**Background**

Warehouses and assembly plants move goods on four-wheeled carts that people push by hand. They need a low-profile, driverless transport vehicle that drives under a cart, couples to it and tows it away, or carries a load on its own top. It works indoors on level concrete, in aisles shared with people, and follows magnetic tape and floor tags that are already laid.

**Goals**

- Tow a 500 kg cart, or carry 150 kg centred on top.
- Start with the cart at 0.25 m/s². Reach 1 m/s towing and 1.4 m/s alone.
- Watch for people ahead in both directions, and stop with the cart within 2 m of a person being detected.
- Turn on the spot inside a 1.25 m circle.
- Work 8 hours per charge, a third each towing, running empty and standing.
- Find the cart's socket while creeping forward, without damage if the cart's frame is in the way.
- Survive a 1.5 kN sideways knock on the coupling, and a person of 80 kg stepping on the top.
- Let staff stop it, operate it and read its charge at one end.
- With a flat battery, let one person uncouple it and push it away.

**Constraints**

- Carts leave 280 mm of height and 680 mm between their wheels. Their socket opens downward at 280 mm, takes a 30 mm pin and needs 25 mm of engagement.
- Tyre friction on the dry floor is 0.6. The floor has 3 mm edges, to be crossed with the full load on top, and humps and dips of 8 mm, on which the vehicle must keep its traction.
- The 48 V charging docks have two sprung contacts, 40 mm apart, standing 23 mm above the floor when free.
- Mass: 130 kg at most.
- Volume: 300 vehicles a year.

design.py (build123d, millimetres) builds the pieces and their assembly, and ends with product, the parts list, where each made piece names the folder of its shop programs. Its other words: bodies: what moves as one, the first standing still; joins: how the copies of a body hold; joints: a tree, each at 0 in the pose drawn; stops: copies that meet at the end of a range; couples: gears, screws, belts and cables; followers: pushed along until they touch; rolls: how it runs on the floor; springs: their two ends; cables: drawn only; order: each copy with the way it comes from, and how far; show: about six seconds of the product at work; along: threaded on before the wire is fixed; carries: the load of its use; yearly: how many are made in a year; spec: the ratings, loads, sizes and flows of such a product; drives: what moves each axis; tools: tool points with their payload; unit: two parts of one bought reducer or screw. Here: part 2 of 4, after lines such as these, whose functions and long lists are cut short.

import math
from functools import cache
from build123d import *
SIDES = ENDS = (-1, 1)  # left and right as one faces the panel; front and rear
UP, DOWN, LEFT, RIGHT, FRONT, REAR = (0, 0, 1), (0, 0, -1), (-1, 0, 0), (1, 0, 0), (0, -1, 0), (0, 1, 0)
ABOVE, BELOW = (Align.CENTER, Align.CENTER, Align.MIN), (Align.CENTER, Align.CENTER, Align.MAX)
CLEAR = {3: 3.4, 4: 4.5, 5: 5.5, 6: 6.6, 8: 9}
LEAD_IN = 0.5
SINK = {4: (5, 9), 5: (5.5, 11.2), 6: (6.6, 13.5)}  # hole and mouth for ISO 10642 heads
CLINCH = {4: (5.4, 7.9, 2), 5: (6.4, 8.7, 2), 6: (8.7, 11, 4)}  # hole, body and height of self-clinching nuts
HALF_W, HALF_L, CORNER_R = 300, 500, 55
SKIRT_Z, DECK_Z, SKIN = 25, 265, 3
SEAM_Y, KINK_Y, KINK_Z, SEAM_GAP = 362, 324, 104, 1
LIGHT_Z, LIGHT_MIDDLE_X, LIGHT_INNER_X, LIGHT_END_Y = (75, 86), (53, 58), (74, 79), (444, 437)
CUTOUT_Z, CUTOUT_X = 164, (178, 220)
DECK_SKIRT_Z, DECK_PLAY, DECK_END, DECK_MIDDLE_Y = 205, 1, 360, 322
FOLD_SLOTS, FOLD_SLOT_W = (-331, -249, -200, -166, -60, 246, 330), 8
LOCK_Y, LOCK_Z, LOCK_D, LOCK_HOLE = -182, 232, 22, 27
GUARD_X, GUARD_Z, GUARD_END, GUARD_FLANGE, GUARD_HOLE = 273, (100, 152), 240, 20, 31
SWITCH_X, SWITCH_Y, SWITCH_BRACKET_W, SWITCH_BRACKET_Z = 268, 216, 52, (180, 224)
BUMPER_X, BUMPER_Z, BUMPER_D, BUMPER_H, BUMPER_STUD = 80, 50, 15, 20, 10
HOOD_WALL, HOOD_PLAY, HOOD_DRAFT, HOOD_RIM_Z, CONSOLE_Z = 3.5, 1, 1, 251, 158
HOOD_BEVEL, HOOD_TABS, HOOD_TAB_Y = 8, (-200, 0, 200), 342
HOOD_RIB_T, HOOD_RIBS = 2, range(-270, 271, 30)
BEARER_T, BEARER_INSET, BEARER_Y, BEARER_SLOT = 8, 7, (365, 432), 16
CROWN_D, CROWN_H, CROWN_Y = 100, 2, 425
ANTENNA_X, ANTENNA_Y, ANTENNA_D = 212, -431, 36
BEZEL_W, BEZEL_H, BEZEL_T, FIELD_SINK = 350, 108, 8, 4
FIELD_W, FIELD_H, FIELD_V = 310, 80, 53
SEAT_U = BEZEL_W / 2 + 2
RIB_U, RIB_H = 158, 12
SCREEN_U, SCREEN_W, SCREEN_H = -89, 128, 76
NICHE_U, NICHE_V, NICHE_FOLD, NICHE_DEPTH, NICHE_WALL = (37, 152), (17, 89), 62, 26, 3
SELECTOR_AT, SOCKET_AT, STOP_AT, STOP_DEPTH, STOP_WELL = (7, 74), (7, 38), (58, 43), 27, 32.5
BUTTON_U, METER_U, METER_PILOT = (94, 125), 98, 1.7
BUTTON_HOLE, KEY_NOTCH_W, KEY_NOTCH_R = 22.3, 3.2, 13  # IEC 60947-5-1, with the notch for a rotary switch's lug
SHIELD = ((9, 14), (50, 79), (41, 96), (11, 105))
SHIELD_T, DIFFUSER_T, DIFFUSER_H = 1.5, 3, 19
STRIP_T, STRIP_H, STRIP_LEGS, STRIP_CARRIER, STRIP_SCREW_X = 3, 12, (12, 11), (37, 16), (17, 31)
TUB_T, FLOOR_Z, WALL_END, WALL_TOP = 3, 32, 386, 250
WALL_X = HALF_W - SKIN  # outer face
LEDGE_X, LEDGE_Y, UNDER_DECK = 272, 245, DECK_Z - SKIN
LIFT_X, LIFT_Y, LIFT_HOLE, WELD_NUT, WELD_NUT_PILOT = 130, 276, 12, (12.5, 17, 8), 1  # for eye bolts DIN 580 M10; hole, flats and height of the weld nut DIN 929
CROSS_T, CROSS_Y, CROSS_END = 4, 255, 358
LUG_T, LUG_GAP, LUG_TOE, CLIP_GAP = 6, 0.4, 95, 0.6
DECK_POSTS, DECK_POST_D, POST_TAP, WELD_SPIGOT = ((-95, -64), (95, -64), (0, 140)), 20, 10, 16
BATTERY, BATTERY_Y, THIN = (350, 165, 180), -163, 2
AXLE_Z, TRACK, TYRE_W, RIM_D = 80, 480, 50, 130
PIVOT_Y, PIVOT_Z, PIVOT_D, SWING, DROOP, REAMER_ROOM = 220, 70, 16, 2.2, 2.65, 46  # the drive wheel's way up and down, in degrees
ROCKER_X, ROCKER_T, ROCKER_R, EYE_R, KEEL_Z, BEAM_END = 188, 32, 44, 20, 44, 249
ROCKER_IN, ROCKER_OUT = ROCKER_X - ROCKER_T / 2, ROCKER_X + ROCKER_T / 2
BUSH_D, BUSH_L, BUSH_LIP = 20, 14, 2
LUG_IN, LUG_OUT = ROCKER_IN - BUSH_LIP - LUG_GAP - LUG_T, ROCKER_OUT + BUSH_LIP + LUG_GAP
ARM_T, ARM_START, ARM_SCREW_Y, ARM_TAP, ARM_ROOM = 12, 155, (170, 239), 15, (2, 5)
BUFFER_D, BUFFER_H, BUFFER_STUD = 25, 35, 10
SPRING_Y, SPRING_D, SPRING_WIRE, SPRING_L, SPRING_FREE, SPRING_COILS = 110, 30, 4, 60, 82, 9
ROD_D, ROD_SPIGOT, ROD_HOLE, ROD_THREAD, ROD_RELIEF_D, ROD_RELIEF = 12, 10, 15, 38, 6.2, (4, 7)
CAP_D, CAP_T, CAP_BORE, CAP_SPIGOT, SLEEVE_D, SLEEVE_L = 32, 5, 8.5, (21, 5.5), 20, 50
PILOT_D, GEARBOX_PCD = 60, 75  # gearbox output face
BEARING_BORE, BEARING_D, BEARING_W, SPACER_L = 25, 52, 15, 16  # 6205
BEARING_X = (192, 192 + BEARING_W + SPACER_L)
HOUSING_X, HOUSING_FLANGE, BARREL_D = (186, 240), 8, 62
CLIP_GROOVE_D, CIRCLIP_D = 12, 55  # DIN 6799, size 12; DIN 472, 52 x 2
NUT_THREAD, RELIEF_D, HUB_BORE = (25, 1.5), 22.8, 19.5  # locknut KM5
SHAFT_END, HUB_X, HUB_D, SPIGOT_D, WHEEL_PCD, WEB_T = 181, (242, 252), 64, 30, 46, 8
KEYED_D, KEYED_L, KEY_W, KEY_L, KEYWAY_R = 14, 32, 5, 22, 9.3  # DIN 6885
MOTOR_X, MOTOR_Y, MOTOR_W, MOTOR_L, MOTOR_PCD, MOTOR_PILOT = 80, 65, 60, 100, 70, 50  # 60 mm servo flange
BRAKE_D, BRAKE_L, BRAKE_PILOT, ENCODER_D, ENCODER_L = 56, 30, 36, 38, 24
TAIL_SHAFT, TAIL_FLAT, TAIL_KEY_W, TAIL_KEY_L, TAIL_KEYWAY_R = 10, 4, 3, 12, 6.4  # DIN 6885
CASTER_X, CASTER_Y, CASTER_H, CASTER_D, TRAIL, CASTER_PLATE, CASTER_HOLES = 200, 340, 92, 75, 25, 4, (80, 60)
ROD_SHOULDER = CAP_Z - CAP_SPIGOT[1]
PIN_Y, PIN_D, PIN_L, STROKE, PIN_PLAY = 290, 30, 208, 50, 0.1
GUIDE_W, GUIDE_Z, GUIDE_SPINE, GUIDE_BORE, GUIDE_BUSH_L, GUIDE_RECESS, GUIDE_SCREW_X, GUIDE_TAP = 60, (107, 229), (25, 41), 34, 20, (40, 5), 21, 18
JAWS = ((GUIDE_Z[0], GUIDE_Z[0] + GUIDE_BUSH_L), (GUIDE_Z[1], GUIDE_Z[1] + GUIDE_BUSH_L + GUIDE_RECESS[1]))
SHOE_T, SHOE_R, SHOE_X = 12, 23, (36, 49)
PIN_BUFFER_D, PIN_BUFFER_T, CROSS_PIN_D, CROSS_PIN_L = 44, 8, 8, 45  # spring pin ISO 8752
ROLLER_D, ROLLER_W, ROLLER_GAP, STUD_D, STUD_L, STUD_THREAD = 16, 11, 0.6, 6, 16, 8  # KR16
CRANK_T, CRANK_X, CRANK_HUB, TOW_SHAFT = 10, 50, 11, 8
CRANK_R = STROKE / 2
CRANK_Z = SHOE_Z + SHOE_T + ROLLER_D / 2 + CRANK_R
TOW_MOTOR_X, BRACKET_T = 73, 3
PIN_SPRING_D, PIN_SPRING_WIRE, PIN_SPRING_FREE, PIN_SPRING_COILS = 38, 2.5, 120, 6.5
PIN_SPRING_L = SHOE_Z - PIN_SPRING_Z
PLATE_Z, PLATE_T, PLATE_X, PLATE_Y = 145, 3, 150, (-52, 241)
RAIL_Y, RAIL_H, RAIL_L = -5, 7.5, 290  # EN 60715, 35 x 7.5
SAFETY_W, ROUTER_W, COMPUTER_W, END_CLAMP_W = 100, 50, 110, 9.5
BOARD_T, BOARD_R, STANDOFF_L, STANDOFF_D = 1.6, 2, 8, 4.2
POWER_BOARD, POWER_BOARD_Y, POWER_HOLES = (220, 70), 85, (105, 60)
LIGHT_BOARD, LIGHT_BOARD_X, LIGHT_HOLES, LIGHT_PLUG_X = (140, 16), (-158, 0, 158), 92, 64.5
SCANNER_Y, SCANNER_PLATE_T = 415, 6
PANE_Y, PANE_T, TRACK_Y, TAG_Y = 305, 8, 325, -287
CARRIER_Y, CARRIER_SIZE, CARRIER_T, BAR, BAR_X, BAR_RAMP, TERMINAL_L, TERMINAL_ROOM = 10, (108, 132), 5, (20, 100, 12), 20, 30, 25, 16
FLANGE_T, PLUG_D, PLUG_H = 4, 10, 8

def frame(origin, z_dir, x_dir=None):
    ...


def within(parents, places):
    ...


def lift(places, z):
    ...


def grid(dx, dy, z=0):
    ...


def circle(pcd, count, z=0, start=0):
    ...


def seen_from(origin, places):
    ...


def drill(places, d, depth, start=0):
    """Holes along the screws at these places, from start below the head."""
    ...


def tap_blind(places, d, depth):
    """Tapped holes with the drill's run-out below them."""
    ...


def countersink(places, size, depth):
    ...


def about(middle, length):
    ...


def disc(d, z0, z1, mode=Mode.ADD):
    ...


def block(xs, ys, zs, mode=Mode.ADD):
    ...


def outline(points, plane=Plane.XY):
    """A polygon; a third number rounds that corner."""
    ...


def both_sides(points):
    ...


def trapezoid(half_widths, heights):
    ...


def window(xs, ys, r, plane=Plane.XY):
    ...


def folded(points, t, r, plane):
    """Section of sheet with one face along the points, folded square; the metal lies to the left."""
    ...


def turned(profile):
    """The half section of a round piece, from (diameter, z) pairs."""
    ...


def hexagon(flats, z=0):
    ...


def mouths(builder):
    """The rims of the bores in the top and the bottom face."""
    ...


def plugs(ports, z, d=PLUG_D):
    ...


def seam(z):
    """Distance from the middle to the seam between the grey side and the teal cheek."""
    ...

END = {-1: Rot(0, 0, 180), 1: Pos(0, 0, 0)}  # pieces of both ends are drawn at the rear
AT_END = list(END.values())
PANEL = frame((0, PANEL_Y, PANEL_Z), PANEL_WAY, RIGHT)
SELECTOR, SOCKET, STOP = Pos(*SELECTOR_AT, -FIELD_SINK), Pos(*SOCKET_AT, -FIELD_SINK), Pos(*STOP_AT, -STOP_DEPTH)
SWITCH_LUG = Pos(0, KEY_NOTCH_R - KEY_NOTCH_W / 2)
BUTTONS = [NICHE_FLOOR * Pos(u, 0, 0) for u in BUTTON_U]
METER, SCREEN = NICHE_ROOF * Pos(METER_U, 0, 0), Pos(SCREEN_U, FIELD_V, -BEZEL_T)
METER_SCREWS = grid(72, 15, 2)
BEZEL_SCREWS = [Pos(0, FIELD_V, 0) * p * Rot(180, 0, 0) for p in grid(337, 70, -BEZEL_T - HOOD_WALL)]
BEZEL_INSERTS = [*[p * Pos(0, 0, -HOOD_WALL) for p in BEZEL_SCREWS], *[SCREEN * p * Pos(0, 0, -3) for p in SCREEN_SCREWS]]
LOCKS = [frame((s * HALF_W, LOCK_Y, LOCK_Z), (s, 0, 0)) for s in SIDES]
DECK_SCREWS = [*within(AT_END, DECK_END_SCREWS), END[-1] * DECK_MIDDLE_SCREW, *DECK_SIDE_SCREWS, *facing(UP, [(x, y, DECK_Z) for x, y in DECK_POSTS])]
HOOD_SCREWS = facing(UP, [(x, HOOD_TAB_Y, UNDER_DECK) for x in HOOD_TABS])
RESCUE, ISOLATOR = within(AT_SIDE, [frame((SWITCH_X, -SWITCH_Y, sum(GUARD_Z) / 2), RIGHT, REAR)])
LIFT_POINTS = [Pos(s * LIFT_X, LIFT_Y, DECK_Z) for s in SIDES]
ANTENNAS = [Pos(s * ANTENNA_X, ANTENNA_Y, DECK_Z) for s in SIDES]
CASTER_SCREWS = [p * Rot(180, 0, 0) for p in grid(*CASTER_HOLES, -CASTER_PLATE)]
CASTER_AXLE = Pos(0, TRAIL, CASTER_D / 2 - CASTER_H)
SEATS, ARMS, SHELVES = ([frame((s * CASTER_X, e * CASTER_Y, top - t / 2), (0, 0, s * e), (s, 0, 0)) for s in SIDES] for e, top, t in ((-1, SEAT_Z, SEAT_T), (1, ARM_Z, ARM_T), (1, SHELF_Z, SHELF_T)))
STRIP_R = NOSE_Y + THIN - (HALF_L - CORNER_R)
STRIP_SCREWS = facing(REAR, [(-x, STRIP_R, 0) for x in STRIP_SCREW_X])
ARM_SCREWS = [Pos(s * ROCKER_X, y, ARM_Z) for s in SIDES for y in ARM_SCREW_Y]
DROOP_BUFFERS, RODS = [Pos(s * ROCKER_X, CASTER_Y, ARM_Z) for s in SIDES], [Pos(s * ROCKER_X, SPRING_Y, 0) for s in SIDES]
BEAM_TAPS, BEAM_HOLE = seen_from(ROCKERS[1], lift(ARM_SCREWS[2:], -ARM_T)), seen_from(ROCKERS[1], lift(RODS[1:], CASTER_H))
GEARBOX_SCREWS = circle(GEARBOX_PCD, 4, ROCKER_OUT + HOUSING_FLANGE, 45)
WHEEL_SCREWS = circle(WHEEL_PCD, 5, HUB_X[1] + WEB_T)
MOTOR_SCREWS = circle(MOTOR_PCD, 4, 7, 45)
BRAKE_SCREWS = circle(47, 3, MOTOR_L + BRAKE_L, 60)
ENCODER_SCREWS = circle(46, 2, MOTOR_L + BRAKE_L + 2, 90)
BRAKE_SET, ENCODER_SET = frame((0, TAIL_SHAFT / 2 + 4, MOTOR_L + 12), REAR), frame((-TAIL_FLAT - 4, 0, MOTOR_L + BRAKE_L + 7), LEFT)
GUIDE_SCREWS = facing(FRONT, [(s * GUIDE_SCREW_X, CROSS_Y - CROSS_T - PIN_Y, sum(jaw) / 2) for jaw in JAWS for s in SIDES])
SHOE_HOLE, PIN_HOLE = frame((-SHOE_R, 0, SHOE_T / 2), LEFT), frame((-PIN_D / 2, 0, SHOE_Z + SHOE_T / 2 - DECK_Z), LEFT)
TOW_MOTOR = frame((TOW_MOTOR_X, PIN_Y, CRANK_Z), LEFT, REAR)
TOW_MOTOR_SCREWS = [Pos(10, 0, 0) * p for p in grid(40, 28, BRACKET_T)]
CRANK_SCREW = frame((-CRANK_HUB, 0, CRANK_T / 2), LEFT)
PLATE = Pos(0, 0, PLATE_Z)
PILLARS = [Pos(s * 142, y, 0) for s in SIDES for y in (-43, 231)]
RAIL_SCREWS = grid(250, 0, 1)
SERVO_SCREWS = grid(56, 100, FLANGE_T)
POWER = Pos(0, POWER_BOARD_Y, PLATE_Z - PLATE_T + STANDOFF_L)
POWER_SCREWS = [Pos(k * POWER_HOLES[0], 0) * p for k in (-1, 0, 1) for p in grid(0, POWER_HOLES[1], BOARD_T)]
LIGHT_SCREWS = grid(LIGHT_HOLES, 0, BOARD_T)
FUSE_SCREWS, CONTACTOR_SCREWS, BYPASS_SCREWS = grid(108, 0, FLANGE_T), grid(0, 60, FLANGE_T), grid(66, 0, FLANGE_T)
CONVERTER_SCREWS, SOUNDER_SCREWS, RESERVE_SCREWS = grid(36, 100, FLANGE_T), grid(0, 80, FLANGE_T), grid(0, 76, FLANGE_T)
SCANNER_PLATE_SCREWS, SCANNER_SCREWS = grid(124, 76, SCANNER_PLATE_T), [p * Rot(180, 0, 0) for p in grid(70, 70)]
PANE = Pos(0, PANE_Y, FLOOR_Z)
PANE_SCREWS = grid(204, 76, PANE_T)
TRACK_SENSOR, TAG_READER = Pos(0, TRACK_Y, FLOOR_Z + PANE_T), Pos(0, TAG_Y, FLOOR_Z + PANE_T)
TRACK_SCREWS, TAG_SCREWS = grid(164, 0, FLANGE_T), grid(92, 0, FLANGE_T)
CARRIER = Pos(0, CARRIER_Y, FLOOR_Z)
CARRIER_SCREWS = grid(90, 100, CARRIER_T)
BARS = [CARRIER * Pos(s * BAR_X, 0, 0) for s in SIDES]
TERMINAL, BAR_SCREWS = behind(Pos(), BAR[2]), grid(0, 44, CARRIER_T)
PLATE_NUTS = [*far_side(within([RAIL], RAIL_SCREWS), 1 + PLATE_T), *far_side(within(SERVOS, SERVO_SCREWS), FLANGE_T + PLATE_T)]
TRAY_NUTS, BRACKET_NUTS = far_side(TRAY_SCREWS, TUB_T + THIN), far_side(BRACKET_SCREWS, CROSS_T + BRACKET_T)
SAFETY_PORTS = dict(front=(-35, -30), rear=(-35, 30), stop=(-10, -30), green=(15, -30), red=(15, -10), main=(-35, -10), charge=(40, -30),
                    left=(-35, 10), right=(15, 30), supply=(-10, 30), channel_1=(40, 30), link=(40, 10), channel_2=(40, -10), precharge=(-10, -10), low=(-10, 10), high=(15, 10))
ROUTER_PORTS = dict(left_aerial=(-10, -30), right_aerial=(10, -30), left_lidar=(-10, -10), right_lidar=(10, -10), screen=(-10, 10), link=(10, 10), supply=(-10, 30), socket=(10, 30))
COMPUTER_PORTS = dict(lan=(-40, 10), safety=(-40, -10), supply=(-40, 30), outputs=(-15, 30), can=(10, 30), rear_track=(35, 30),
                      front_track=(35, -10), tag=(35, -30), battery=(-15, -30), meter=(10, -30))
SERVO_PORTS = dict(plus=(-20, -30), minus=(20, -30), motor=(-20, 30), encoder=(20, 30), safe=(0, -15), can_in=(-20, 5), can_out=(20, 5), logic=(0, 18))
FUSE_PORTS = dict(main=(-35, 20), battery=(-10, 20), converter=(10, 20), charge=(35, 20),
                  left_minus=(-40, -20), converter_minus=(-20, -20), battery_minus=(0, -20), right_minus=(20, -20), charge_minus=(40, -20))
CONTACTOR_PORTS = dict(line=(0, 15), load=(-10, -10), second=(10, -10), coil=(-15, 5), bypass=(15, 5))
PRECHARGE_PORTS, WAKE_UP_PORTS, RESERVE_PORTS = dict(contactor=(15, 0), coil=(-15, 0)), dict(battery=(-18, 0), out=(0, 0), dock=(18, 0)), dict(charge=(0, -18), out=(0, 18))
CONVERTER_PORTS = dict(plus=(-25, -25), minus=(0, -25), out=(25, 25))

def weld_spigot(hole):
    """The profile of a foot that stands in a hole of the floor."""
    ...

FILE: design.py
def make_wheel_guard():
    """The dark pan behind the side slot shuts the tub's window to fingers. It comes off with its panel, over the knob of a switch at one end."""
    (low, high), lip = GUARD_Z, WALL_X - 0.5
    with BuildPart() as guard:
        extrude(folded([(WALL_X, low - GUARD_FLANGE), (WALL_X, low), (GUARD_X, low), (GUARD_X, high), (WALL_X, high), (WALL_X, high + GUARD_FLANGE)], THIN, THIN, Plane.XZ), GUARD_END - 2 * THIN, both=True)
        extrude(folded([(lip, GUARD_END), (GUARD_X - THIN, GUARD_END), (GUARD_X - THIN, -GUARD_END), (lip, -GUARD_END)], THIN, THIN, Plane.XY.offset((low + high) / 2)), (high - low) / 2 - 3, both=True)
        drill(lift([ISOLATOR], GUARD_X - SWITCH_X), GUARD_HOLE, THIN)
    return guard.part


def make_bumper():
    """Takes a kick on the end cover's lower band into the tub."""
    with BuildPart() as bumper:
        disc(BUMPER_D, 0, BUMPER_H)
        disc(4, -BUMPER_STUD, 0)
    return bumper.part


def make_deck():
    half, fold_z = HALF_W + DECK_PLAY, DECK_Z - 2 * SKIN - 1
    with BuildPart() as deck:
        extrude(folded([(half, DECK_SKIRT_Z), (half, DECK_Z), (-half, DECK_Z), (-half, DECK_SKIRT_Z)], SKIN, SKIN, Plane.XZ), DECK_END, both=True)
        for e in ENDS:
            extrude(outline([(e * DECK_END, fold_z), (e * (seam(DECK_SKIRT_Z) - SEAM_GAP / 2), DECK_SKIRT_Z), (e * DECK_END, DECK_SKIRT_Z)], Plane.YZ), half, both=True, mode=Mode.SUBTRACT)
        with Locations(*[(s * half, y, DECK_Z) for s in SIDES for y in FOLD_SLOTS]):
            Box(2 * (DECK_Z - fold_z), FOLD_SLOT_W, 2 * (DECK_Z - fold_z), mode=Mode.SUBTRACT)
        drill(LOCKS, LOCK_HOLE, SKIN + 1, -1)
        drill([Pos(0, PIN_Y, DECK_Z)], PIN_D + 2, SKIN)
        drill(within(AT_END, LIFT_POINTS), LIFT_HOLE, SKIN)
        countersink(DECK_SCREWS, 4, SKIN)
    return deck.part


def make_lift_plug():
    """It is squeezed into a lifting point until it stands on the weld nut, flush with the deck; a blade in its slot prises it out."""
    with BuildPart() as plug:
        disc(LIFT_HOLE + 0.4, WELD_NUT_PILOT - SKIN - CROSS_T, 0)
        Box(6, 1, 1.5, align=BELOW, mode=Mode.SUBTRACT)
    return plug.part


def make_lock_disc():
    """Stands in a hole of the deck's skirt, and keeps the deck from being lifted."""
    hole, mouth = SINK[4]
    with BuildPart() as lock:
        revolve(turned([(hole, -SKIN), (LOCK_D, -SKIN), (LOCK_D, -0.5), (LOCK_D - 1, 0), (mouth, 0), (hole, (hole - mouth) / 2)]), Axis.Z)
    return lock.part


def hood_body(foot, wall=0):
    """A hood's outer form at the rear from this height up, or with wall the room inside it."""
    inset = SKIN + HOOD_PLAY + (foot - CONSOLE_Z) * math.tan(math.radians(HOOD_DRAFT)) + wall
    with BuildPart() as body:
        with BuildSketch(Plane.XY.offset(foot)):
            RectangleRounded(2 * (HALF_W - inset), 2 * (HALF_L - inset), CORNER_R - inset)
        extrude(amount=DECK_Z - wall - foot, taper=HOOD_DRAFT)
        chamfer(body.faces().sort_by(Axis.Z)[-1].edges(), HOOD_BEVEL - 0.6 * wall)
        if not wall:
            fillet(body.faces().sort_by(Axis.Z)[-1].edges(), 4)
        split(bisect_by=Plane((0, DECK_END + SEAM_GAP / 2 + wall, HOOD_RIM_Z), z_dir=(0, 1, -math.tan(math.radians(HOOD_DRAFT)))), keep=Keep.TOP)
    return body.part


def console_recess(wall=0):
    """The leaning seat of the bezel between its two facets."""
    seat = SEAT_U + wall * math.tan(math.radians(22.5))
    with BuildPart() as recess:
        extrude(outline(trapezoid((seat, seat + 90), (-BEZEL_T - wall, 90 - BEZEL_T - wall)), Plane(END[-1] * PANEL * Rot(90, 0, 0))), 160, both=True)
    return recess.part


@cache
def hood_skin(front):
    """All that a hood encloses, down to the parting of its mould."""
    foot, tab_top = CONSOLE_Z if front else HOOD_RIM_Z, UNDER_DECK - CROSS_T
    with BuildPart() as skin:
        add(hood_body(foot))
        if front:
            add(console_recess(), mode=Mode.SUBTRACT)
        else:
            with Locations((0, CROWN_Y, DECK_Z)):
                Cone(CROWN_D / 2, CROWN_D / 2 - 5 * CROWN_H, CROWN_H, align=ABOVE)
        for x in HOOD_TABS:
            extrude(window((x - 12, x + 12), (HOOD_TAB_Y - 10, DECK_END + 3), 2, Plane.XY.offset(tab_top)), foot - tab_top, taper=-HOOD_DRAFT / 2)
    return skin.part


def hood_ribs(front):
    """They run fore and aft, and stand on the bearer. In the front hood they run through to the rim in the corners, and stop short of the panel and the antennas."""
    clear = ANTENNA_D / 2 + 7
    with BuildPart() as ribs:
        for x in HOOD_RIBS:
            beside = abs(x) - ANTENNA_X
            end = HALF_L if not front or beside > clear else BEARER_Y[1] if beside < -clear else -ANTENNA_Y - clear
            extrude(window(about(x, HOOD_RIB_T), (DECK_END, end), 0.5, Plane.XY.offset(HOOD_RIM_Z)), DECK_Z - HOOD_RIM_Z, taper=-HOOD_DRAFT / 2)
    return ribs.part


def hood(front):
    foot, tab_top, under = CONSOLE_Z if front else HOOD_RIM_Z, UNDER_DECK - CROSS_T, DECK_Z - HOOD_WALL
    with BuildPart() as room:
        add(hood_body(foot, HOOD_WALL))
        if front:
            add(console_recess(HOOD_WALL), mode=Mode.SUBTRACT)
        else:
            with Locations((0, CROWN_Y, under)):
                Cone(CROWN_D / 2 - 1, CROWN_D / 2 - 1 - 5 * CROWN_H, CROWN_H, align=ABOVE)
        add(hood_ribs(front), mode=Mode.SUBTRACT)
    with BuildPart() as shell:
        add(hood_skin(front))
        add(room.part, mode=Mode.SUBTRACT)
        # Three tabs reach under the cross member's flange
        block((-HALF_W, HALF_W), (0, DECK_END + SEAM_GAP / 2), (foot, tab_top - HOOD_WALL), Mode.SUBTRACT)
        with Locations(*[(x, HOOD_TAB_Y, HOOD_RIM_Z) for x in HOOD_TABS]):
            Cone(5, 5.1, tab_top - HOOD_WALL - HOOD_RIM_Z, align=ABOVE)
        drill(HOOD_SCREWS, 5, tab_top - HOOD_RIM_Z, CROSS_T)
    return shell.part


def console_outline():
    """All of the front hood that reaches below its rim, seen from ahead."""
    return outline(trapezoid([x + 14 for x in CUTOUT_X], (CONSOLE_Z, HOOD_RIM_Z)), Plane.XZ.offset(-HALF_L))


def front_hood_moulding():
    panel = END[-1] * PANEL
    with BuildPart() as below_rim:
        block((-HALF_W, HALF_W), (0, HALF_L), (CONSOLE_Z, HOOD_RIM_Z))
        extrude(console_outline(), 80, mode=Mode.SUBTRACT)
    with BuildPart() as shell:
        add(hood(True))
        add(below_rim.part, mode=Mode.SUBTRACT)
        extrude(outline(trapezoid((162, 159), (-20, 102)), Plane(panel).offset(-BEZEL_T)), -HOOD_WALL, mode=Mode.SUBTRACT)
        with Locations(*seen_from(END[-1], ANTENNAS)):
            Cone(ANTENNA_D / 2 + 0.3, ANTENNA_D / 2 + 0.2, HOOD_WALL, align=BELOW, mode=Mode.SUBTRACT)
    return shell.part


def make_front_hood():
    with BuildPart() as shell:
        add(front_hood_moulding())
        drill(within([END[-1] * PANEL], BEZEL_SCREWS), CLEAR[3], HOOD_WALL)
    return shell.part


def make_rear_hood():
    return hood(False)


def niche(wall=0):
    """The hollow for the meter and the buttons, with a well for the stop button; or with wall the shell behind it."""
    (u0, u1), (v0, v1) = NICHE_U, NICHE_V
    vee = outline([(v0, -FIELD_SINK), (NICHE_FOLD, -NICHE_DEPTH), (v1, -FIELD_SINK)], Plane.YZ)
    top = -BEZEL_T if wall else -FIELD_SINK
    with BuildPart() as hollow:
        extrude(offset(vee, wall, kind=Kind.INTERSECTION, mode=Mode.PRIVATE) if wall else vee, BEZEL_W, dir=RIGHT)
        extrude(window((u0 - wall, u1 + wall), (0, BEZEL_H), 1, Plane.XY.offset(top)), -40, taper=HOOD_DRAFT / 2, mode=Mode.INTERSECT)
        with Locations((*STOP_AT, top)):
            Cone(STOP_WELL / 2 + wall, STOP_WELL / 2 + wall + 0.25, STOP_DEPTH + wall + top, align=BELOW)
    return hollow.part


def bezel_moulding():
    field = ((-FIELD_W / 2, FIELD_W / 2), (FIELD_V - FIELD_H / 2, FIELD_V + FIELD_H / 2))
    rear, w = Plane.XY.offset(-BEZEL_T), NICHE_WALL
    with BuildPart() as coring:
        extrude(window((w - BEZEL_W / 2, BEZEL_W / 2 - w), (w, BEZEL_H - w), 1, rear), BEZEL_T - w, taper=HOOD_DRAFT)
        extrude(window(*((a - w, b + w) for a, b in field), 6, rear), BEZEL_T, taper=-HOOD_DRAFT, mode=Mode.SUBTRACT)
        with Locations(*BEZEL_INSERTS):
            Cone(5.6, 5.4, BEZEL_T, align=BELOW, mode=Mode.SUBTRACT)
    with BuildPart() as bezel:
        extrude(window((-BEZEL_W / 2, BEZEL_W / 2), (0, BEZEL_H), 3, rear), BEZEL_T, taper=HOOD_DRAFT)
        fillet(bezel.faces().sort_by(Axis.Z)[-1].edges(), 1.5)
        add(coring.part, mode=Mode.SUBTRACT)
        extrude(window(*field, 3), -FIELD_SINK, taper=15, mode=Mode.SUBTRACT)
        extrude(window((SCREEN_U - SCREEN_W / 2 - 0.4, SCREEN_U + SCREEN_W / 2 + 0.4), (FIELD_V - SCREEN_H / 2 - 0.4, FIELD_V + SCREEN_H / 2 + 0.4), 0.5, rear),
                BEZEL_T - FIELD_SINK, taper=-HOOD_DRAFT, mode=Mode.SUBTRACT)
        add(niche(w))
        extrude(window((-RIB_U, RIB_U), (0, w), 1, rear), -RIB_H, taper=HOOD_DRAFT)  # stiffens the lower edge
        # Pads for the meter's screws, and its window, lie along the pull of the mould
        with Locations(*[place.position for place in lift(within([METER], METER_SCREWS), -5.5)]):
            Cone(3.3, 3.5, 8)
        add(niche(), mode=Mode.SUBTRACT)
        with Locations((METER * Pos(0, 0, -w / 2)).position):
            Box(58.6, 19.9, 26, mode=Mode.SUBTRACT)
        drill(BEZEL_INSERTS, 4, 6)
    return bezel.part


def make_bezel():
    with BuildPart() as bezel:
        add(bezel_moulding())
        drill([SELECTOR * SWITCH_LUG], KEY_NOTCH_W, FIELD_SINK + 1)
        drill([SELECTOR, SOCKET, STOP, *BUTTONS], BUTTON_HOLE, FIELD_SINK + 1)
        drill(within([METER], METER_SCREWS), METER_PILOT, 6, 2)
    return bezel.part


def shield(s):
    with BuildPart() as plate:
        extrude(outline([(s * u, v, 2) for u, v in SHIELD]), SHIELD_T)
    return plate.part


def make_left_shield():
    return shield(-1)


def make_right_shield():
    return shield(1)


def make_corner_diffuser():
    """Drawn about the middle of the rear right corner; turned over, it serves the others."""
    r, long_leg, short_leg = CORNER_R - SKIN, HALF_W - CORNER_R - LIGHT_INNER_X[0] + 6, 15
    with BuildPart() as diffuser:
        extrude(folded([(r, -short_leg), (r, r), (-long_leg, r)], DIFFUSER_T, r - DIFFUSER_T, Plane.XY), DIFFUSER_H / 2, both=True)
    return diffuser.part


def make_strip_carrier():
    """Screwed to the tub's nose, it bends round the corner behind the diffuser. It is drawn and turned over like that."""
    leg, height = STRIP_CARRIER
    with BuildPart() as carrier:
        extrude(folded([(STRIP_R, -STRIP_LEGS[0]), (STRIP_R, STRIP_R), (-leg, STRIP_R)], THIN, STRIP_R - THIN, Plane.XY), height / 2, both=True)
        drill(STRIP_SCREWS, CLEAR[4], THIN)
    return carrier.part


STRIP_INLET, STRIP_OUTLET = frame((STRIP_R, -STRIP_LEGS[0] - 8, 0), FRONT), frame((STRIP_R - STRIP_T, -STRIP_LEGS[0] - 4, 0), LEFT)


def make_corner_strip():
    """Its back sticks to the carrier, and it shines outward through the diffuser's bend. Two sockets lie in the block at its flank end."""
    face = STRIP_R + STRIP_T
    with BuildPart() as strip:
        extrude(folded([(face, -STRIP_LEGS[0]), (face, face), (-STRIP_LEGS[1], face)], STRIP_T, STRIP_R, Plane.XY), STRIP_H / 2, both=True)
        block((STRIP_OUTLET.position.X, face), (STRIP_INLET.position.Y, -STRIP_LEGS[0]), about(0, STRIP_H))
    return strip.part


def make_middle_diffuser():
    with BuildPart() as diffuser:
        extrude(window((-LIGHT_MIDDLE_X[1] - 6, LIGHT_MIDDLE_X[1] + 6), (-DIFFUSER_H / 2, DIFFUSER_H / 2), 2), DIFFUSER_T)
    return diffuser.part


# ---------------------------------------------------------------- drives

def make_rocker():
    """A beam with the drive far ahead of its pivot, the spring between them, and the caster arm behind. x runs to the rear from the axle and y up; the same piece serves both sides."""
    with BuildPart() as rocker:
        extrude(rocker_outline(), ROCKER_T / 2, both=True)
        disc(PILOT_D, -ROCKER_T / 2, ROCKER_T / 2, Mode.SUBTRACT)
        drill([Pos(PIVOT_Y, PIVOT_Z - AXLE_Z, ROCKER_T / 2)], BUSH_D, ROCKER_T)
        chamfer(mouths(rocker), LEAD_IN)
        drill(circle(GEARBOX_PCD, 4, ROCKER_T / 2, 45), CLEAR[6], ROCKER_T)
        tap_blind(BEAM_TAPS, 8, ARM_TAP)
        drill(BEAM_HOLE, ROD_HOLE, CASTER_H - KEEL_Z)
    return rocker.part


def rocker_outline():
    keel, low, high = (z - AXLE_Z for z in (KEEL_Z, PIVOT_Z - EYE_R, CASTER_H))
    with BuildSketch() as sketch:
        Circle(ROCKER_R)
        split(bisect_by=Plane((0, keel, 0), z_dir=REAR), keep=Keep.TOP)
        add(outline([(0, keel), (ROCKER_R, keel), (BEAM_END, low, 12), (BEAM_END, high, 3), (0, high)]))
        fillet([v for v in sketch.vertices() if abs(math.hypot(v.X, v.Y) - ROCKER_R) < 0.01 and v.Y * v.X > 0], 12)
    return sketch.sketch


def make_spring_rod():
    """It is welded into the floor, and passes through the rocker. Its M8 thread is long enough for the nut to draw the free spring down."""
    shoulder = ROD_SHOULDER - FLOOR_Z
    tip, (neck, root) = shoulder + ROD_THREAD, (shoulder + z for z in ROD_RELIEF)
    with BuildPart() as rod:
        revolve(turned([*weld_spigot(ROD_SPIGOT), (ROD_D, 0), (ROD_D, shoulder - LEAD_IN), (ROD_D - 2 * LEAD_IN, shoulder), (8, shoulder), (8, neck), (ROD_RELIEF_D, neck),
                        (ROD_RELIEF_D, root), (8, root), (8, tip - 1), (6, tip), (0, tip)]), Axis.Z)
    return rod.part


def make_spring_cap():
    """The nut clamps it to the rod's shoulder, which sets the preload. Its spigot centres the spring."""
    d, length = CAP_SPIGOT
    with BuildPart() as cap:
        revolve(turned([(CAP_BORE, -length), (d - 2 * LEAD_IN, -length), (d, LEAD_IN - length), (d, 0), (CAP_D, 0), (CAP_D, CAP_T), (CAP_BORE, CAP_T)]), Axis.Z)
    return cap.part


def make_rocker_spring():
    return ring(SPRING_D - 2 * SPRING_WIRE, SPRING_D, SPRING_L)


def make_bump_buffer():
    """It grips the rod under the cap, guides the spring, and ends the wheel's way up."""
    return ring(ROD_D - 0.3, SLEEVE_D, SLEEVE_L)


def make_caster_arm():
    """Its tongue lies on the rocker's beam, and reaches through the cross member. It is drawn about the right caster's swivel axis; turned over, it serves the left."""
    x0, x1, start, neck = ROCKER_IN - CASTER_X, ROCKER_OUT - CASTER_X, ARM_START - CASTER_Y, CROSS_Y + 10 - CASTER_Y
    with BuildPart() as arm:
        extrude(outline([(x0, start, 4), (x1, start, 4), (x1, neck, 10), (50, -44, 8), (50, 44, 8), (-50, 44, 8), (-50, -44, 8), (x0, neck, 10)]), ARM_T / 2, both=True)
        drill(grid(*CASTER_HOLES, ARM_T / 2), 8, ARM_T)
        drill(seen_from(ARMS[1], ARM_SCREWS[2:]), CLEAR[8], ARM_T)
        drill(seen_from(ARMS[1], DROOP_BUFFERS[1:]), 6, ARM_T)
    return arm.part


def make_pivot_pin():
    d, length = PIVOT_D - 0.05, LUG_OUT + LUG_T - LUG_IN
    groove = -length - CLIP_GAP
    with BuildPart() as pin:
        revolve(turned([(0, 3), (21, 3), (22, 2.5), (22, 0), (d, 0), (d, groove), (CLIP_GROOVE_D, groove), (CLIP_GROOVE_D, groove - 1.35), (d, groove - 1.35),
                        (d, groove - 3.5), (d - 2, groove - 4.5), (0, groove - 4.5)]), Axis.Z)
    return pin.part


def make_bearing_housing():
    """z is measured from the vehicle's middle, as on the hub shaft and the wheel rim."""
    (z0, z1), flange, lip, clip = HOUSING_X, ROCKER_OUT + HOUSING_FLANGE, BEARING_X[1] + BEARING_W, BEARING_X[0]
    pilot = PILOT_D - 0.02
    with BuildPart() as housing:
        revolve(turned([(BEARING_D + 1, z0), (pilot - 1, z0), (pilot, z0 + 0.5), (pilot, ROCKER_OUT), (2 * ROCKER_R, ROCKER_OUT), (2 * ROCKER_R, flange), (BARREL_D, flange),
                        (BARREL_D, z1), (46, z1), (46, lip), (BEARING_D, lip), (BEARING_D, clip), (CIRCLIP_D, clip), (CIRCLIP_D, clip - 2.15), (BEARING_D, clip - 2.15), (BEARING_D, z0 + 0.5)]), Axis.Z)
        drill(GEARBOX_SCREWS, CLEAR[6], HOUSING_FLANGE)
    return housing.part


def make_hub_shaft():
    seat, shoulder, (z1, z2) = BEARING_BORE + 0.01, BEARING_X[1] + BEARING_W, HUB_X  # k6
    thread, relief, spigot = NUT_THREAD[0], BEARING_X[0] - 1, SPIGOT_D - 0.03
    with BuildPart() as shaft:
        revolve(turned([(KEYED_D, SHAFT_END), (thread - 2, SHAFT_END), (thread, SHAFT_END + 1), (thread, relief), (RELIEF_D, relief), (RELIEF_D, relief + 3), (seat, relief + 3), (seat, shoulder),
                        (31, shoulder), (31, z1), (HUB_D, z1), (HUB_D, z2), (spigot, z2), (spigot, z2 + 5.5), (spigot - 1, z2 + 6), (HUB_BORE, z2 + 6), (HUB_BORE, SHAFT_END + KEYED_L), (KEYED_D, SHAFT_END + KEYED_L)]), Axis.Z)
        block((0, KEYWAY_R), (-KEY_W / 2, KEY_W / 2), (SHAFT_END, SHAFT_END + KEYED_L), Mode.SUBTRACT)
        drill(WHEEL_SCREWS, 8, z2 - z1, WEB_T)
    return shaft.part


def ring(bore, d, length):
    with BuildPart() as part:
        disc(d, 0, length)
        disc(bore, 0, length, Mode.SUBTRACT)
    return part.part

def make_inner_spacer():
    return ring(BEARING_BORE + 0.1, 31, SPACER_L)


def make_outer_spacer():
    return ring(46, BEARING_D - 0.1, SPACER_L)


def make_wheel_rim():
    z0, z1, web, d, dish = (TRACK - TYRE_W) / 2, (TRACK + TYRE_W) / 2, HUB_X[1], RIM_D - 0.06, RIM_D - 16
    with BuildPart() as rim:
        revolve(turned([(dish, z0), (d - 2, z0), (d, z0 + 1), (d, z1), (dish, z1), (dish, web + WEB_T), (SPIGOT_D, web + WEB_T), (SPIGOT_D, web + 0.5), (SPIGOT_D + 1, web), (dish, web)]), Axis.Z)
        drill(WHEEL_SCREWS, CLEAR[8], WEB_T)
    return rim.part


def make_buffer():
    with BuildPart() as buffer:
        disc(BUFFER_D, 0, BUFFER_H)
        disc(6, -BUFFER_STUD, 0)
    return buffer.part


def make_tyre():
    with BuildPart() as tyre:
        revolve(turned([(RIM_D, -TYRE_W / 2), (2 * AXLE_Z, -TYRE_W / 2, 5), (2 * AXLE_Z, TYRE_W / 2, 5), (RIM_D, TYRE_W / 2)]), Axis.Z)
    return tyre.part


def make_pivot_bush():
    with BuildPart() as bush:
        revolve(turned([(PIVOT_D, BUSH_LIP), (24, BUSH_LIP), (24, 0), (BUSH_D + 0.045, 0), (BUSH_D + 0.045, 0.5 - BUSH_L), (BUSH_D - 1, -BUSH_L), (PIVOT_D, -BUSH_L)]), Axis.Z)
    return bush.part


def make_circlip():
    with BuildPart() as clip:
        add(ring(48, CIRCLIP_D, 2))
        block((0, 30), (-4, 4), (0, 2), Mode.SUBTRACT)
    return clip.part


def make_locknut():
    with BuildPart() as nut:
        revolve(turned([(25, 0), (38, 0), (38, 5), (32, 7), (25, 7)]), Axis.Z)
        with PolarLocations(19, 4):
            Box(4, 5, 7, align=ABOVE, mode=Mode.SUBTRACT)
    return nut.part


def key_outline(plane, length=KEY_L, width=KEY_W):
    with BuildSketch(plane) as sketch:
        SlotOverall(length, width)
    return sketch.sketch


def key_seat(z):
    """The floor of a keyway in a 14 mm shaft along z."""
    return frame((KEYED_D / 2 - 3, 0, z), RIGHT, UP)


OUTPUT_KEY, MOTOR_KEY, BRAKE_KEY = key_seat(ROCKER_IN + 22), key_seat(-17), frame((TAIL_SHAFT / 2 - 1.8, 0, MOTOR_L + 8.5), RIGHT, UP)
GEARBOX_INPUT = frame((MOTOR_Y, 0, MOTOR_X), RIGHT, UP)  # the motor's face, seen from the axle


def make_key(length=KEY_L, width=KEY_W):
    with BuildPart() as key:
        extrude(key_outline(Plane.XY, length, width), width)
    return key.part


def make_gearbox():
    half = MOTOR_W / 2
    with BuildPart() as case:
        extrude(window((-35, 35), (-35, 35), 8, Plane.XY.offset(ROCKER_IN)), -10)
        disc(PILOT_D - 0.02, MOTOR_X + half, ROCKER_IN + 3)
        extrude(window((-half, half), (-half, half), 5, Plane.XY.offset(MOTOR_X)), half, both=True)
        extrude(window((-half, half), (-half, half), 4, Plane(GEARBOX_INPUT)), -14)
        with Locations(GEARBOX_INPUT):
            disc(52, half - MOTOR_Y, -14)
            disc(MOTOR_PILOT, -4, 0, Mode.SUBTRACT)
            disc(28.2, -MOTOR_Y, 0, Mode.SUBTRACT)
        disc(46, MOTOR_X - 20, ROCKER_IN - 16, Mode.SUBTRACT)
        disc(20.1, MOTOR_X, ROCKER_IN + 3, Mode.SUBTRACT)
        drill(circle(GEARBOX_PCD, 4, ROCKER_IN, 45), 6, 10)
        drill(within([GEARBOX_INPUT], MOTOR_SCREWS), 5, 14, 7)
    return case.part


def make_gearbox_output():
    with BuildPart() as output:
        revolve(turned([(0, MOTOR_X + 9), (16, MOTOR_X + 9), (28, MOTOR_X + 15), (28, MOTOR_X + 30), (45, MOTOR_X + 30), (45, ROCKER_IN - 16.1), (20, ROCKER_IN - 16.1), (20, ROCKER_IN + 4),
                        (KEYED_D + 0.012, ROCKER_IN + 4), (KEYED_D + 0.012, ROCKER_IN + 34.5), (KEYED_D - 1, ROCKER_IN + 35), (0, ROCKER_IN + 35)]), Axis.Z)
        extrude(key_outline(Plane(OUTPUT_KEY)), KEY_W, mode=Mode.SUBTRACT)
    return output.part


def make_gearbox_input():
    with BuildPart() as pinion:
        revolve(turned([(0, 9 - MOTOR_Y), (16, 9 - MOTOR_Y), (28, 15 - MOTOR_Y), (28, -5), (KEYED_D, -5), (KEYED_D, -32), (0, -32)]), Axis.Z)
        block((0, KEYWAY_R), (-KEY_W / 2, KEY_W / 2), (-32, -5), Mode.SUBTRACT)
    return pinion.part


MOTOR_PLUG, BRAKE_PLUG, ENCODER_PLUG = (frame((d / 2, 0, z), RIGHT) for d, z in ((MOTOR_W, 80), (BRAKE_D, MOTOR_L + 15), (ENCODER_D, MOTOR_L + BRAKE_L + 14)))


def make_motor():
    half = MOTOR_W / 2
    with BuildPart() as motor:
        extrude(window((-half, half), (-half, half), 4), MOTOR_L)
        with Locations(*grid(MOTOR_W, MOTOR_W, 7)):
            Box(21, 21, MOTOR_L, align=ABOVE, mode=Mode.SUBTRACT)
        disc(MOTOR_PILOT - 0.02, -3, 0)
        disc(BRAKE_PILOT - 0.02, MOTOR_L, MOTOR_L + 2)
        disc(19, MOTOR_L, MOTOR_L + 2, Mode.SUBTRACT)
        with Locations(MOTOR_PLUG):
            disc(16, 0, PLUG_H)
        disc(15.1, -3, MOTOR_L, Mode.SUBTRACT)
        disc(31, 18, MOTOR_L - 18, Mode.SUBTRACT)
        drill(MOTOR_SCREWS, CLEAR[5], 7)
        drill(BRAKE_SCREWS, 4, 9, BRAKE_L)
    return motor.part


def make_motor_shaft():
    with BuildPart() as shaft:
        disc(KEYED_D + 0.012, -30, -3)  # k6
        disc(15, -3, MOTOR_L)
        disc(30, 18.1, MOTOR_L - 18.1)
        disc(TAIL_SHAFT, MOTOR_L, MOTOR_L + BRAKE_L + ENCODER_L - 6)
        extrude(key_outline(Plane(MOTOR_KEY)), KEY_W, mode=Mode.SUBTRACT)
        # The tail is keyed for the brake, and has a flat for the encoder
        extrude(key_outline(Plane(BRAKE_KEY), TAIL_KEY_L, TAIL_KEY_W), TAIL_KEY_W, mode=Mode.SUBTRACT)
        block((-TAIL_SHAFT, -TAIL_FLAT), about(0, TAIL_SHAFT), (MOTOR_L + BRAKE_L, MOTOR_L + BRAKE_L + ENCODER_L), Mode.SUBTRACT)
    return shaft.part


def make_brake():
    with BuildPart() as brake:
        disc(BRAKE_D, MOTOR_L, MOTOR_L + BRAKE_L)
        with Locations(BRAKE_PLUG):
            disc(8, -1, PLUG_H)
        disc(19, MOTOR_L, MOTOR_L + BRAKE_L, Mode.SUBTRACT)
        disc(BRAKE_PILOT, MOTOR_L, MOTOR_L + 2.5, Mode.SUBTRACT)
        drill([BRAKE_SET], CLEAR[4], 22, -22)
        disc(39, MOTOR_L + 3.9, MOTOR_L + 8.1, Mode.SUBTRACT)
        drill(BRAKE_SCREWS, CLEAR[4], BRAKE_L)
        drill(ENCODER_SCREWS, 3, 8, 2)
    return brake.part


def make_brake_disc():
    with BuildPart() as rotor:
        disc(18, MOTOR_L + 1, MOTOR_L + 16)
        disc(38, MOTOR_L + 4, MOTOR_L + 8)
        disc(TAIL_SHAFT + 0.02, MOTOR_L, MOTOR_L + 16, Mode.SUBTRACT)
        block((0, TAIL_KEYWAY_R), about(0, TAIL_KEY_W), (MOTOR_L, MOTOR_L + 16), Mode.SUBTRACT)
        drill([BRAKE_SET], 4, 6)
    return rotor.part


def make_encoder():
    z = MOTOR_L + BRAKE_L
    with BuildPart() as encoder:
        disc(ENCODER_D, z, z + ENCODER_L)
        extrude(window((-5, 5), (-27, 27), 3, Plane.XY.offset(z)), 2)
        with Locations(ENCODER_PLUG):
            disc(8, -1, PLUG_H)
        disc(17, z, z + ENCODER_L - 3, Mode.SUBTRACT)
        drill([ENCODER_SET], CLEAR[3], 14, -14)
        disc(31, z + 9.9, z + 11.1, Mode.SUBTRACT)
        drill(ENCODER_SCREWS, CLEAR[3], 2)
    return encoder.part


def make_encoder_disc():
    z = MOTOR_L + BRAKE_L
    with BuildPart() as rotor:
        disc(16, z + 1, z + 17)
        disc(30, z + 10, z + 11)
        disc(TAIL_SHAFT + 0.02, z, z + 17, Mode.SUBTRACT)
        block((-TAIL_SHAFT / 2 - 1, -TAIL_FLAT - 0.02), about(0, 7), (z + 1, z + 17))  # a D-shaped bore
        drill([ENCODER_SET], 3, 5)
    return rotor.part


def make_caster_plate():
    with BuildPart() as plate:
        extrude(window((-50, 50), (-40, 40), 8), -CASTER_PLATE)
        disc(60, -9, -CASTER_PLATE)
        disc(20, -13, -9)
        disc(28, -15, -13)
        drill(CASTER_SCREWS, CLEAR[8], CASTER_PLATE)
    return plate.part


def make_caster_fork():
    z = CASTER_D / 2 - CASTER_H
    with BuildPart() as fork:
        disc(60, -16, -9.05)
        extrude(outline([(-28, -16), (28, -16), (TRAIL + 16, z - 14, 12), (TRAIL - 18, z - 14, 12)], Plane.YZ), 6, both=True)
        disc(20.1, -13, -9, Mode.SUBTRACT)
        disc(28.1, -15.05, -12.95, Mode.SUBTRACT)
        with Locations(CASTER_AXLE * Rot(0, 90, 0)):
            disc(12, -26, 26)
            for s in SIDES:
                disc(20, s * 27.5 - 1.5, s * 27.5 + 1.5)
    return fork.part


def make_caster_wheel():
    with BuildPart() as wheel:
        revolve(turned([(12.05, 6.2), (CASTER_D, 6.2, 4), (CASTER_D, 29, 4), (54, 29), (50, 25.8), (12.05, 25.8)]), Axis.Z)
    return wheel.part


# ---------------------------------------------------------------- tow pin

def tow_pin_blank():
    d = PIN_D - PIN_PLAY
    with BuildPart() as pin:
        revolve(turned([(0, -PIN_L), (d - 2, -PIN_L), (d, 1 - PIN_L), (d, -5), (d - 5, 0), (0, 0)]), Axis.Z)
    return pin.part


def make_tow_pin():
    with BuildPart() as pin:
        add(tow_pin_blank())
        drill([PIN_HOLE], CROSS_PIN_D, PIN_D)
    return pin.part


def make_guide_block():
    """Two jaws on one spine, bored in line. Shoe and spring go between them from the side."""
    back, (inside, spine), (recess, depth), (low, high) = CROSS_Y - PIN_Y, GUIDE_SPINE, GUIDE_RECESS, (JAWS[0][0], JAWS[1][1])
    with BuildPart() as guide:
        block(about(0, GUIDE_W), (back, spine), (low, high))
        block(about(0, GUIDE_W), (back, inside), (JAWS[0][1], JAWS[1][0]), Mode.SUBTRACT)
        disc(GUIDE_BORE, low, high, Mode.SUBTRACT)
        disc(recess, high - depth, high, Mode.SUBTRACT)
        chamfer(mouths(guide), LEAD_IN)
        tap_blind(lift(GUIDE_SCREWS, -CROSS_T), 8, GUIDE_TAP)
    return guide.part


def make_pin_shoe():
    """The crank's roller runs on its arm; its back slides along the cross member, which keeps the pin from turning."""
    back, (x0, x1) = CROSS_Y + 0.5 - PIN_Y, SHOE_X
    with BuildPart() as shoe:
        extrude(outline([(-SHOE_R, back, 2), (x1, back, 2), (x1, -back, 2), (x0, -back, 2), (x0, SHOE_R, 7), (-SHOE_R, SHOE_R, 12)]), SHOE_T)
        disc(PIN_D, 0, SHOE_T, Mode.SUBTRACT)
        chamfer(mouths(shoe), LEAD_IN)
        drill([SHOE_HOLE], CROSS_PIN_D, SHOE_R + x1)  # right through, so that a drift reaches the spring pin
    return shoe.part


def make_shoe_pin():
    """It ties the tow pin to both cheeks of the shoe: 42 kN in double shear. Its slit is left out"""
    d = CROSS_PIN_D + 0.04
    with BuildPart() as pin:
        revolve(turned([(5, 0), (d, 0), (d, 2 - CROSS_PIN_L), (d - 1, -CROSS_PIN_L), (5, -CROSS_PIN_L)]), Axis.Z)
    return pin.part


def make_pin_buffer():
    """When the pin snaps up into a cart's socket, it takes the spring's 3 J in 2.5 mm, with 2.4 kN."""
    return ring(PIN_D + 1, PIN_BUFFER_D, PIN_BUFFER_T)


def make_crank():
    with BuildPart() as crank:
        extrude(window((-CRANK_HUB, CRANK_R + 7), (-9, 9), 5), CRANK_T)
        disc(TOW_SHAFT, 0, CRANK_T, Mode.SUBTRACT)
        chamfer(mouths(crank), LEAD_IN)
        drill([Pos(CRANK_R, 0, CRANK_T)], STUD_D, CRANK_T)  # H7 for the roller's plain shank
        drill([CRANK_SCREW], 5, CRANK_HUB)
    return crank.part


def make_motor_bracket():
    x = TOW_MOTOR_X - BRACKET_T
    with BuildPart() as bracket:
        extrude(folded([(x, PIN_Y + 42), (x, CROSS_Y), (x + 40, CROSS_Y)], BRACKET_T, BRACKET_T, Plane.XY.offset(CRANK_Z)), 30, both=True)
        drill(within([TOW_MOTOR], TOW_MOTOR_SCREWS), CLEAR[4], BRACKET_T)
        drill([TOW_MOTOR * Pos(0, 0, BRACKET_T)], 12, BRACKET_T)
        drill(BRACKET_NUTS, CLINCH[6][0], BRACKET_T)
    return bracket.part


def make_pin_spring():
    """It is shot-peened, since it goes through its whole stroke at every cart."""
    return ring(PIN_SPRING_D - 2 * PIN_SPRING_WIRE, PIN_SPRING_D, PIN_SPRING_L)


def make_guide_bush():
    return ring(PIN_D, GUIDE_BORE + 0.06, GUIDE_BUSH_L)


def make_wiper():
    """Its lip presses on the pin, and its rim on the recess."""
    rim, lip, height = GUIDE_RECESS[0] + 0.3, PIN_D - 0.6, GUIDE_RECESS[1]
    with BuildPart() as wiper:
        revolve(turned([(PIN_D + 1, 0), (rim, 0), (rim, height), (lip, height), (PIN_D + 1, height - 2)]), Axis.Z)
    return wiper.part


TOW_MOTOR_PLUG = frame((95, 0, -17), RIGHT)


def make_tow_motor():
    with BuildPart() as motor:
        extrude(window((-20, 38), (-20, 20), 4), -34)
        disc(28, -42, -34)  # the park contact's cap; its cam is set to the shaft's flat, and opens it with the crank down
        with Locations(TOW_MOTOR_PLUG):
            disc(31, -57, 0)
            disc(8, 0, PLUG_H)
        disc(TOW_SHAFT + 0.05, -28, 0, Mode.SUBTRACT)
        disc(24, -22.05, -11.95, Mode.SUBTRACT)
        drill(TOW_MOTOR_SCREWS, 4, 8, BRACKET_T)
    return motor.part


def make_tow_motor_shaft():
    tip = TOW_MOTOR_X - CRANK_X
    with BuildPart() as shaft:
        disc(TOW_SHAFT - 0.02, -27, tip)
        disc(23, -22, -12)
        block((-5, 5), (1 - TOW_SHAFT / 2, -5), (5, tip), Mode.SUBTRACT)
    return shaft.part


def make_roller_stud():
    shank, end = STUD_D - 0.01, ROLLER_W + ROLLER_GAP
    with BuildPart() as stud:
        revolve(turned([(0, -STUD_L), (STUD_D, -STUD_L), (STUD_D, STUD_THREAD - STUD_L), (shank, STUD_THREAD - STUD_L), (shank, 0), (12, 0), (12, ROLLER_GAP), (8, ROLLER_GAP), (8, end),
                        (12, end), (12, end + ROLLER_GAP), (0, end + ROLLER_GAP)]), Axis.Z)
    return stud.part


def make_roller():
    return ring(8.04, ROLLER_D, ROLLER_W - 0.1)


def make_pin_switch():
    with BuildPart() as switch:
        disc(8, -30, 0)
        disc(6, -30 - PLUG_H, -30)
    return switch.part


# ---------------------------------------------------------------- electrics

def make_electronics_plate():
    (y0, y1), x = PLATE_Y, PLATE_X
    with BuildPart() as plate:
        extrude(outline(both_sides([(x, y0, 4), (x, 100, 4), (124, 100, 6), (124, 220, 6), (x, 220, 4), (x, y1, 4)])), -PLATE_T)
        drill(PILLARS, CLEAR[5], PLATE_T)
        drill([Pos(*DECK_POSTS[2], 0)], DECK_POST_D + 8, PLATE_T)
        drill(seen_from(PLATE, PLATE_NUTS), CLINCH[4][0], PLATE_T)
        drill(seen_from(PLATE, within([POWER], POWER_SCREWS)), STANDOFF_D, STANDOFF_L + BOARD_T)
    return plate.part


def make_scanner_plate():
    with BuildPart() as plate:
        extrude(window((-72, 72), (-48, 48), 6), SCANNER_PLATE_T)
        drill(SCANNER_PLATE_SCREWS, CLEAR[5], SCANNER_PLATE_T)
        countersink(SCANNER_SCREWS, 5, SCANNER_PLATE_T)
    return plate.part


def make_sensor_pane():
    """A plastic window in the steel floor, through which the sensors see tape and tags."""
    with BuildPart() as pane:
        extrude(window((-112, 112), (-45, 45), 5), PANE_T)
        drill(PANE_SCREWS, CLEAR[4], PANE_T)
        drill(seen_from(PANE, [*within([TRACK_SENSOR], TRACK_SCREWS), *within([END[-1] * TAG_READER], TAG_SCREWS)]), 4, PANE_T, FLANGE_T)
    return pane.part


def make_contact_carrier():
    """The terminals' nuts stand free in its two large holes, so that no contact pressure passes through it."""
    with BuildPart() as carrier:
        Box(*CARRIER_SIZE, CARRIER_T, align=ABOVE)
        drill(CARRIER_SCREWS, CLEAR[4], CARRIER_T)
        drill(seen_from(CARRIER, within(BARS, BAR_SCREWS)), CLEAR[5], CARRIER_T)
        drill(seen_from(CARRIER, lift(BARS, CARRIER_T)), TERMINAL_ROOM, CARRIER_T)
    return carrier.part


def make_charging_bar():
    """Its face is the lowest point of the hull, 5 below the end covers; both ends are ramps for the dock's sprung contacts."""
    width, length, height = BAR
    with BuildPart() as bar:
        extrude(outline(trapezoid((length / 2 - height / math.tan(math.radians(BAR_RAMP)), length / 2), (-height, 0)), Plane.YZ), width / 2, both=True)
        countersink([TERMINAL], 6, height)
        drill(BAR_SCREWS, 5, height, CARRIER_T)
    return bar.part


def circuit_board(size, screws):
    with BuildPart() as board:
        extrude(window((-size[0] / 2, size[0] / 2), (-size[1] / 2, size[1] / 2), BOARD_R), BOARD_T)
        drill(screws, 3.2, BOARD_T)
    return board.part


def make_power_board():
    return circuit_board(POWER_BOARD, POWER_SCREWS)


def make_light_board():
    return circuit_board(LIGHT_BOARD, LIGHT_SCREWS)


def flanged_unit(size, flange, screws, ports, fins=0):
    """A bought unit with a foot flange, and plugs on its top."""
    with BuildPart() as unit:
        extrude(window((-flange[0] / 2, flange[0] / 2), (-flange[1] / 2, flange[1] / 2), 3), FLANGE_T)
        extrude(window((-size[0] / 2, size[0] / 2), (-size[1] / 2, size[1] / 2), 3), size[2])
        if fins:
            with Locations((0, 0, FLANGE_T + 4)), GridLocations(size[0], size[1] / (fins + 1), 2, fins):
                Box(10, 4, size[2], align=ABOVE, mode=Mode.SUBTRACT)
        plugs(ports, size[2])
        drill(screws, CLEAR[4], FLANGE_T)
    return unit.part


SERVO_SIZE, FUSE_SIZE, CONVERTER_SIZE, TRACK_SIZE, TAG_SIZE = (76, 88, 30), (96, 66, 30), (80, 88, 40), (152, 30, 24), (80, 34, 20)
BYPASS_SIZE, RESERVE_SIZE = (56, 26, 24), (54, 64, 96)
TRACK_PORTS, TAG_PORTS, SOUNDER_PORTS = dict(out=(60, 0)), dict(out=(25, 0)), dict(supply=(-25, 0))
MODULE_H, CONTACTOR_H, SOUNDER_H, LIDAR_H = 60, 48, 40, 64


def make_servo_drive():
    return flanged_unit(SERVO_SIZE, (76, 110), SERVO_SCREWS, SERVO_PORTS, fins=8)


def make_fuse_block():
    return flanged_unit(FUSE_SIZE, (120, 66), FUSE_SCREWS, FUSE_PORTS)


def make_converter():
    return flanged_unit(CONVERTER_SIZE, (80, 110), CONVERTER_SCREWS, CONVERTER_PORTS, fins=8)


def make_precharge():
    return flanged_unit(BYPASS_SIZE, (76, 26), BYPASS_SCREWS, PRECHARGE_PORTS)


def make_wake_up_diode():
    return flanged_unit(BYPASS_SIZE, (76, 26), BYPASS_SCREWS, WAKE_UP_PORTS)


def make_reserve_battery():
    return flanged_unit(RESERVE_SIZE, (54, 86), RESERVE_SCREWS, RESERVE_PORTS)


def make_track_sensor():
    return flanged_unit(TRACK_SIZE, (174, 30), TRACK_SCREWS, TRACK_PORTS)


def make_tag_reader():
    return flanged_unit(TAG_SIZE, (102, 34), TAG_SCREWS, TAG_PORTS)


def make_contactor():
    with BuildPart() as contactor:
        extrude(window((-11, 11), (-37, 37), 8), FLANGE_T)
        disc(46, 0, CONTACTOR_H)
        plugs(CONTACTOR_PORTS, CONTACTOR_H)
        drill(CONTACTOR_SCREWS, CLEAR[4], FLANGE_T)
    return contactor.part


def make_sounder():
    with BuildPart() as sounder:
        extrude(window((-11, 11), (-47, 47), 8), FLANGE_T)
        revolve(turned([(0, 0), (64, 0), (64, SOUNDER_H, 3), (40, SOUNDER_H), (16, SOUNDER_H - 12), (0, SOUNDER_H - 12)]), Axis.Z)
        plugs(SOUNDER_PORTS, SOUNDER_H, 6)
        drill(SOUNDER_SCREWS, CLEAR[4], FLANGE_T)
    return sounder.part


def make_rail():
    with BuildPart() as rail:
        extrude(outline(both_sides([(13.5, 0), (13.5, RAIL_H - 1), (17.5, RAIL_H - 1), (17.5, RAIL_H), (12.5, RAIL_H), (12.5, 1)]), Plane.YZ), RAIL_L / 2, both=True)
        drill(RAIL_SCREWS, CLEAR[4], 1)
    return rail.part


def rail_module(width, ports, depth=90, height=MODULE_H):
    """A bought unit whose foot clips round the rail's lips."""
    with BuildPart() as module:
        extrude(window((-depth / 2, depth / 2), (0, height), 3, Plane.YZ), width / 2, both=True)
        for e in ENDS:
            extrude(outline([(e * y, z) for y, z in ((17.5, 0), (24, 0), (24, -3.5), (16.8, -3.5), (16.8, -1), (17.5, -1))], Plane.YZ), width / 2, both=True)
        if ports:
            plugs(ports, height)
    return module.part


def make_safety_controller():
    return rail_module(SAFETY_W, SAFETY_PORTS)


def make_router():
    return rail_module(ROUTER_W, ROUTER_PORTS)


def make_computer():
    return rail_module(COMPUTER_W, COMPUTER_PORTS)


def make_end_clamp():
    return rail_module(END_CLAMP_W, {}, 56, 28)


BATTERY_PLUG_H, BATTERY_DATA = 18, dict(data=(60, -50), remote=(-60, -50))


def make_battery():
    length, width, height = BATTERY
    with BuildPart() as battery:
        Box(length, width, height, align=ABOVE)
        fillet(battery.edges(), 4)
        block((-19, 19), (-45, -26), (height, height + BATTERY_PLUG_H))  # quick-release plug
        plugs(BATTERY_DATA, height)
        with Locations(*grid(length, 100, height - 25)):
            Box(24, 36, 16, mode=Mode.SUBTRACT)  # grips
    return battery.part


def make_pillar():
    length = PLATE_Z - PLATE_T - FLOOR_Z
    with BuildPart() as pillar:
        extrude(hexagon(10), length)
        drill([Pos(0, 0, length), Rot(180, 0, 0)], 5, 12)
    return pillar.part


# ---------------------------------------------------------------- scanners, lamp and panel units

SCANNER_BASE_H, SCANNER_PLUG = 32, frame((50, -10, 22), RIGHT)


def make_scanner_base():
    with BuildPart() as base:
        extrude(window((-50, 50), (-50, 50), 12), SCANNER_BASE_H)
        with Locations(SCANNER_PLUG):
            disc(14, 0, PLUG_H)
        drill(SCANNER_SCREWS, 5, 9)
    return base.part


def make_scanner_hood():
    """The beam leaves through the cone, 120 above the floor."""
    with BuildPart() as optics:
        extrude(window((-50, 50), (-50, 50), 12), 24)
        revolve(turned([(0, 24), (88, 24), (88, 29), (78, 29), (78, 33), (40, 33), (60, 56), (66, 56), (66, 84, 4), (0, 84)]), Axis.Z)
    return optics.part


LIDAR_WINDOW = (11, 19)
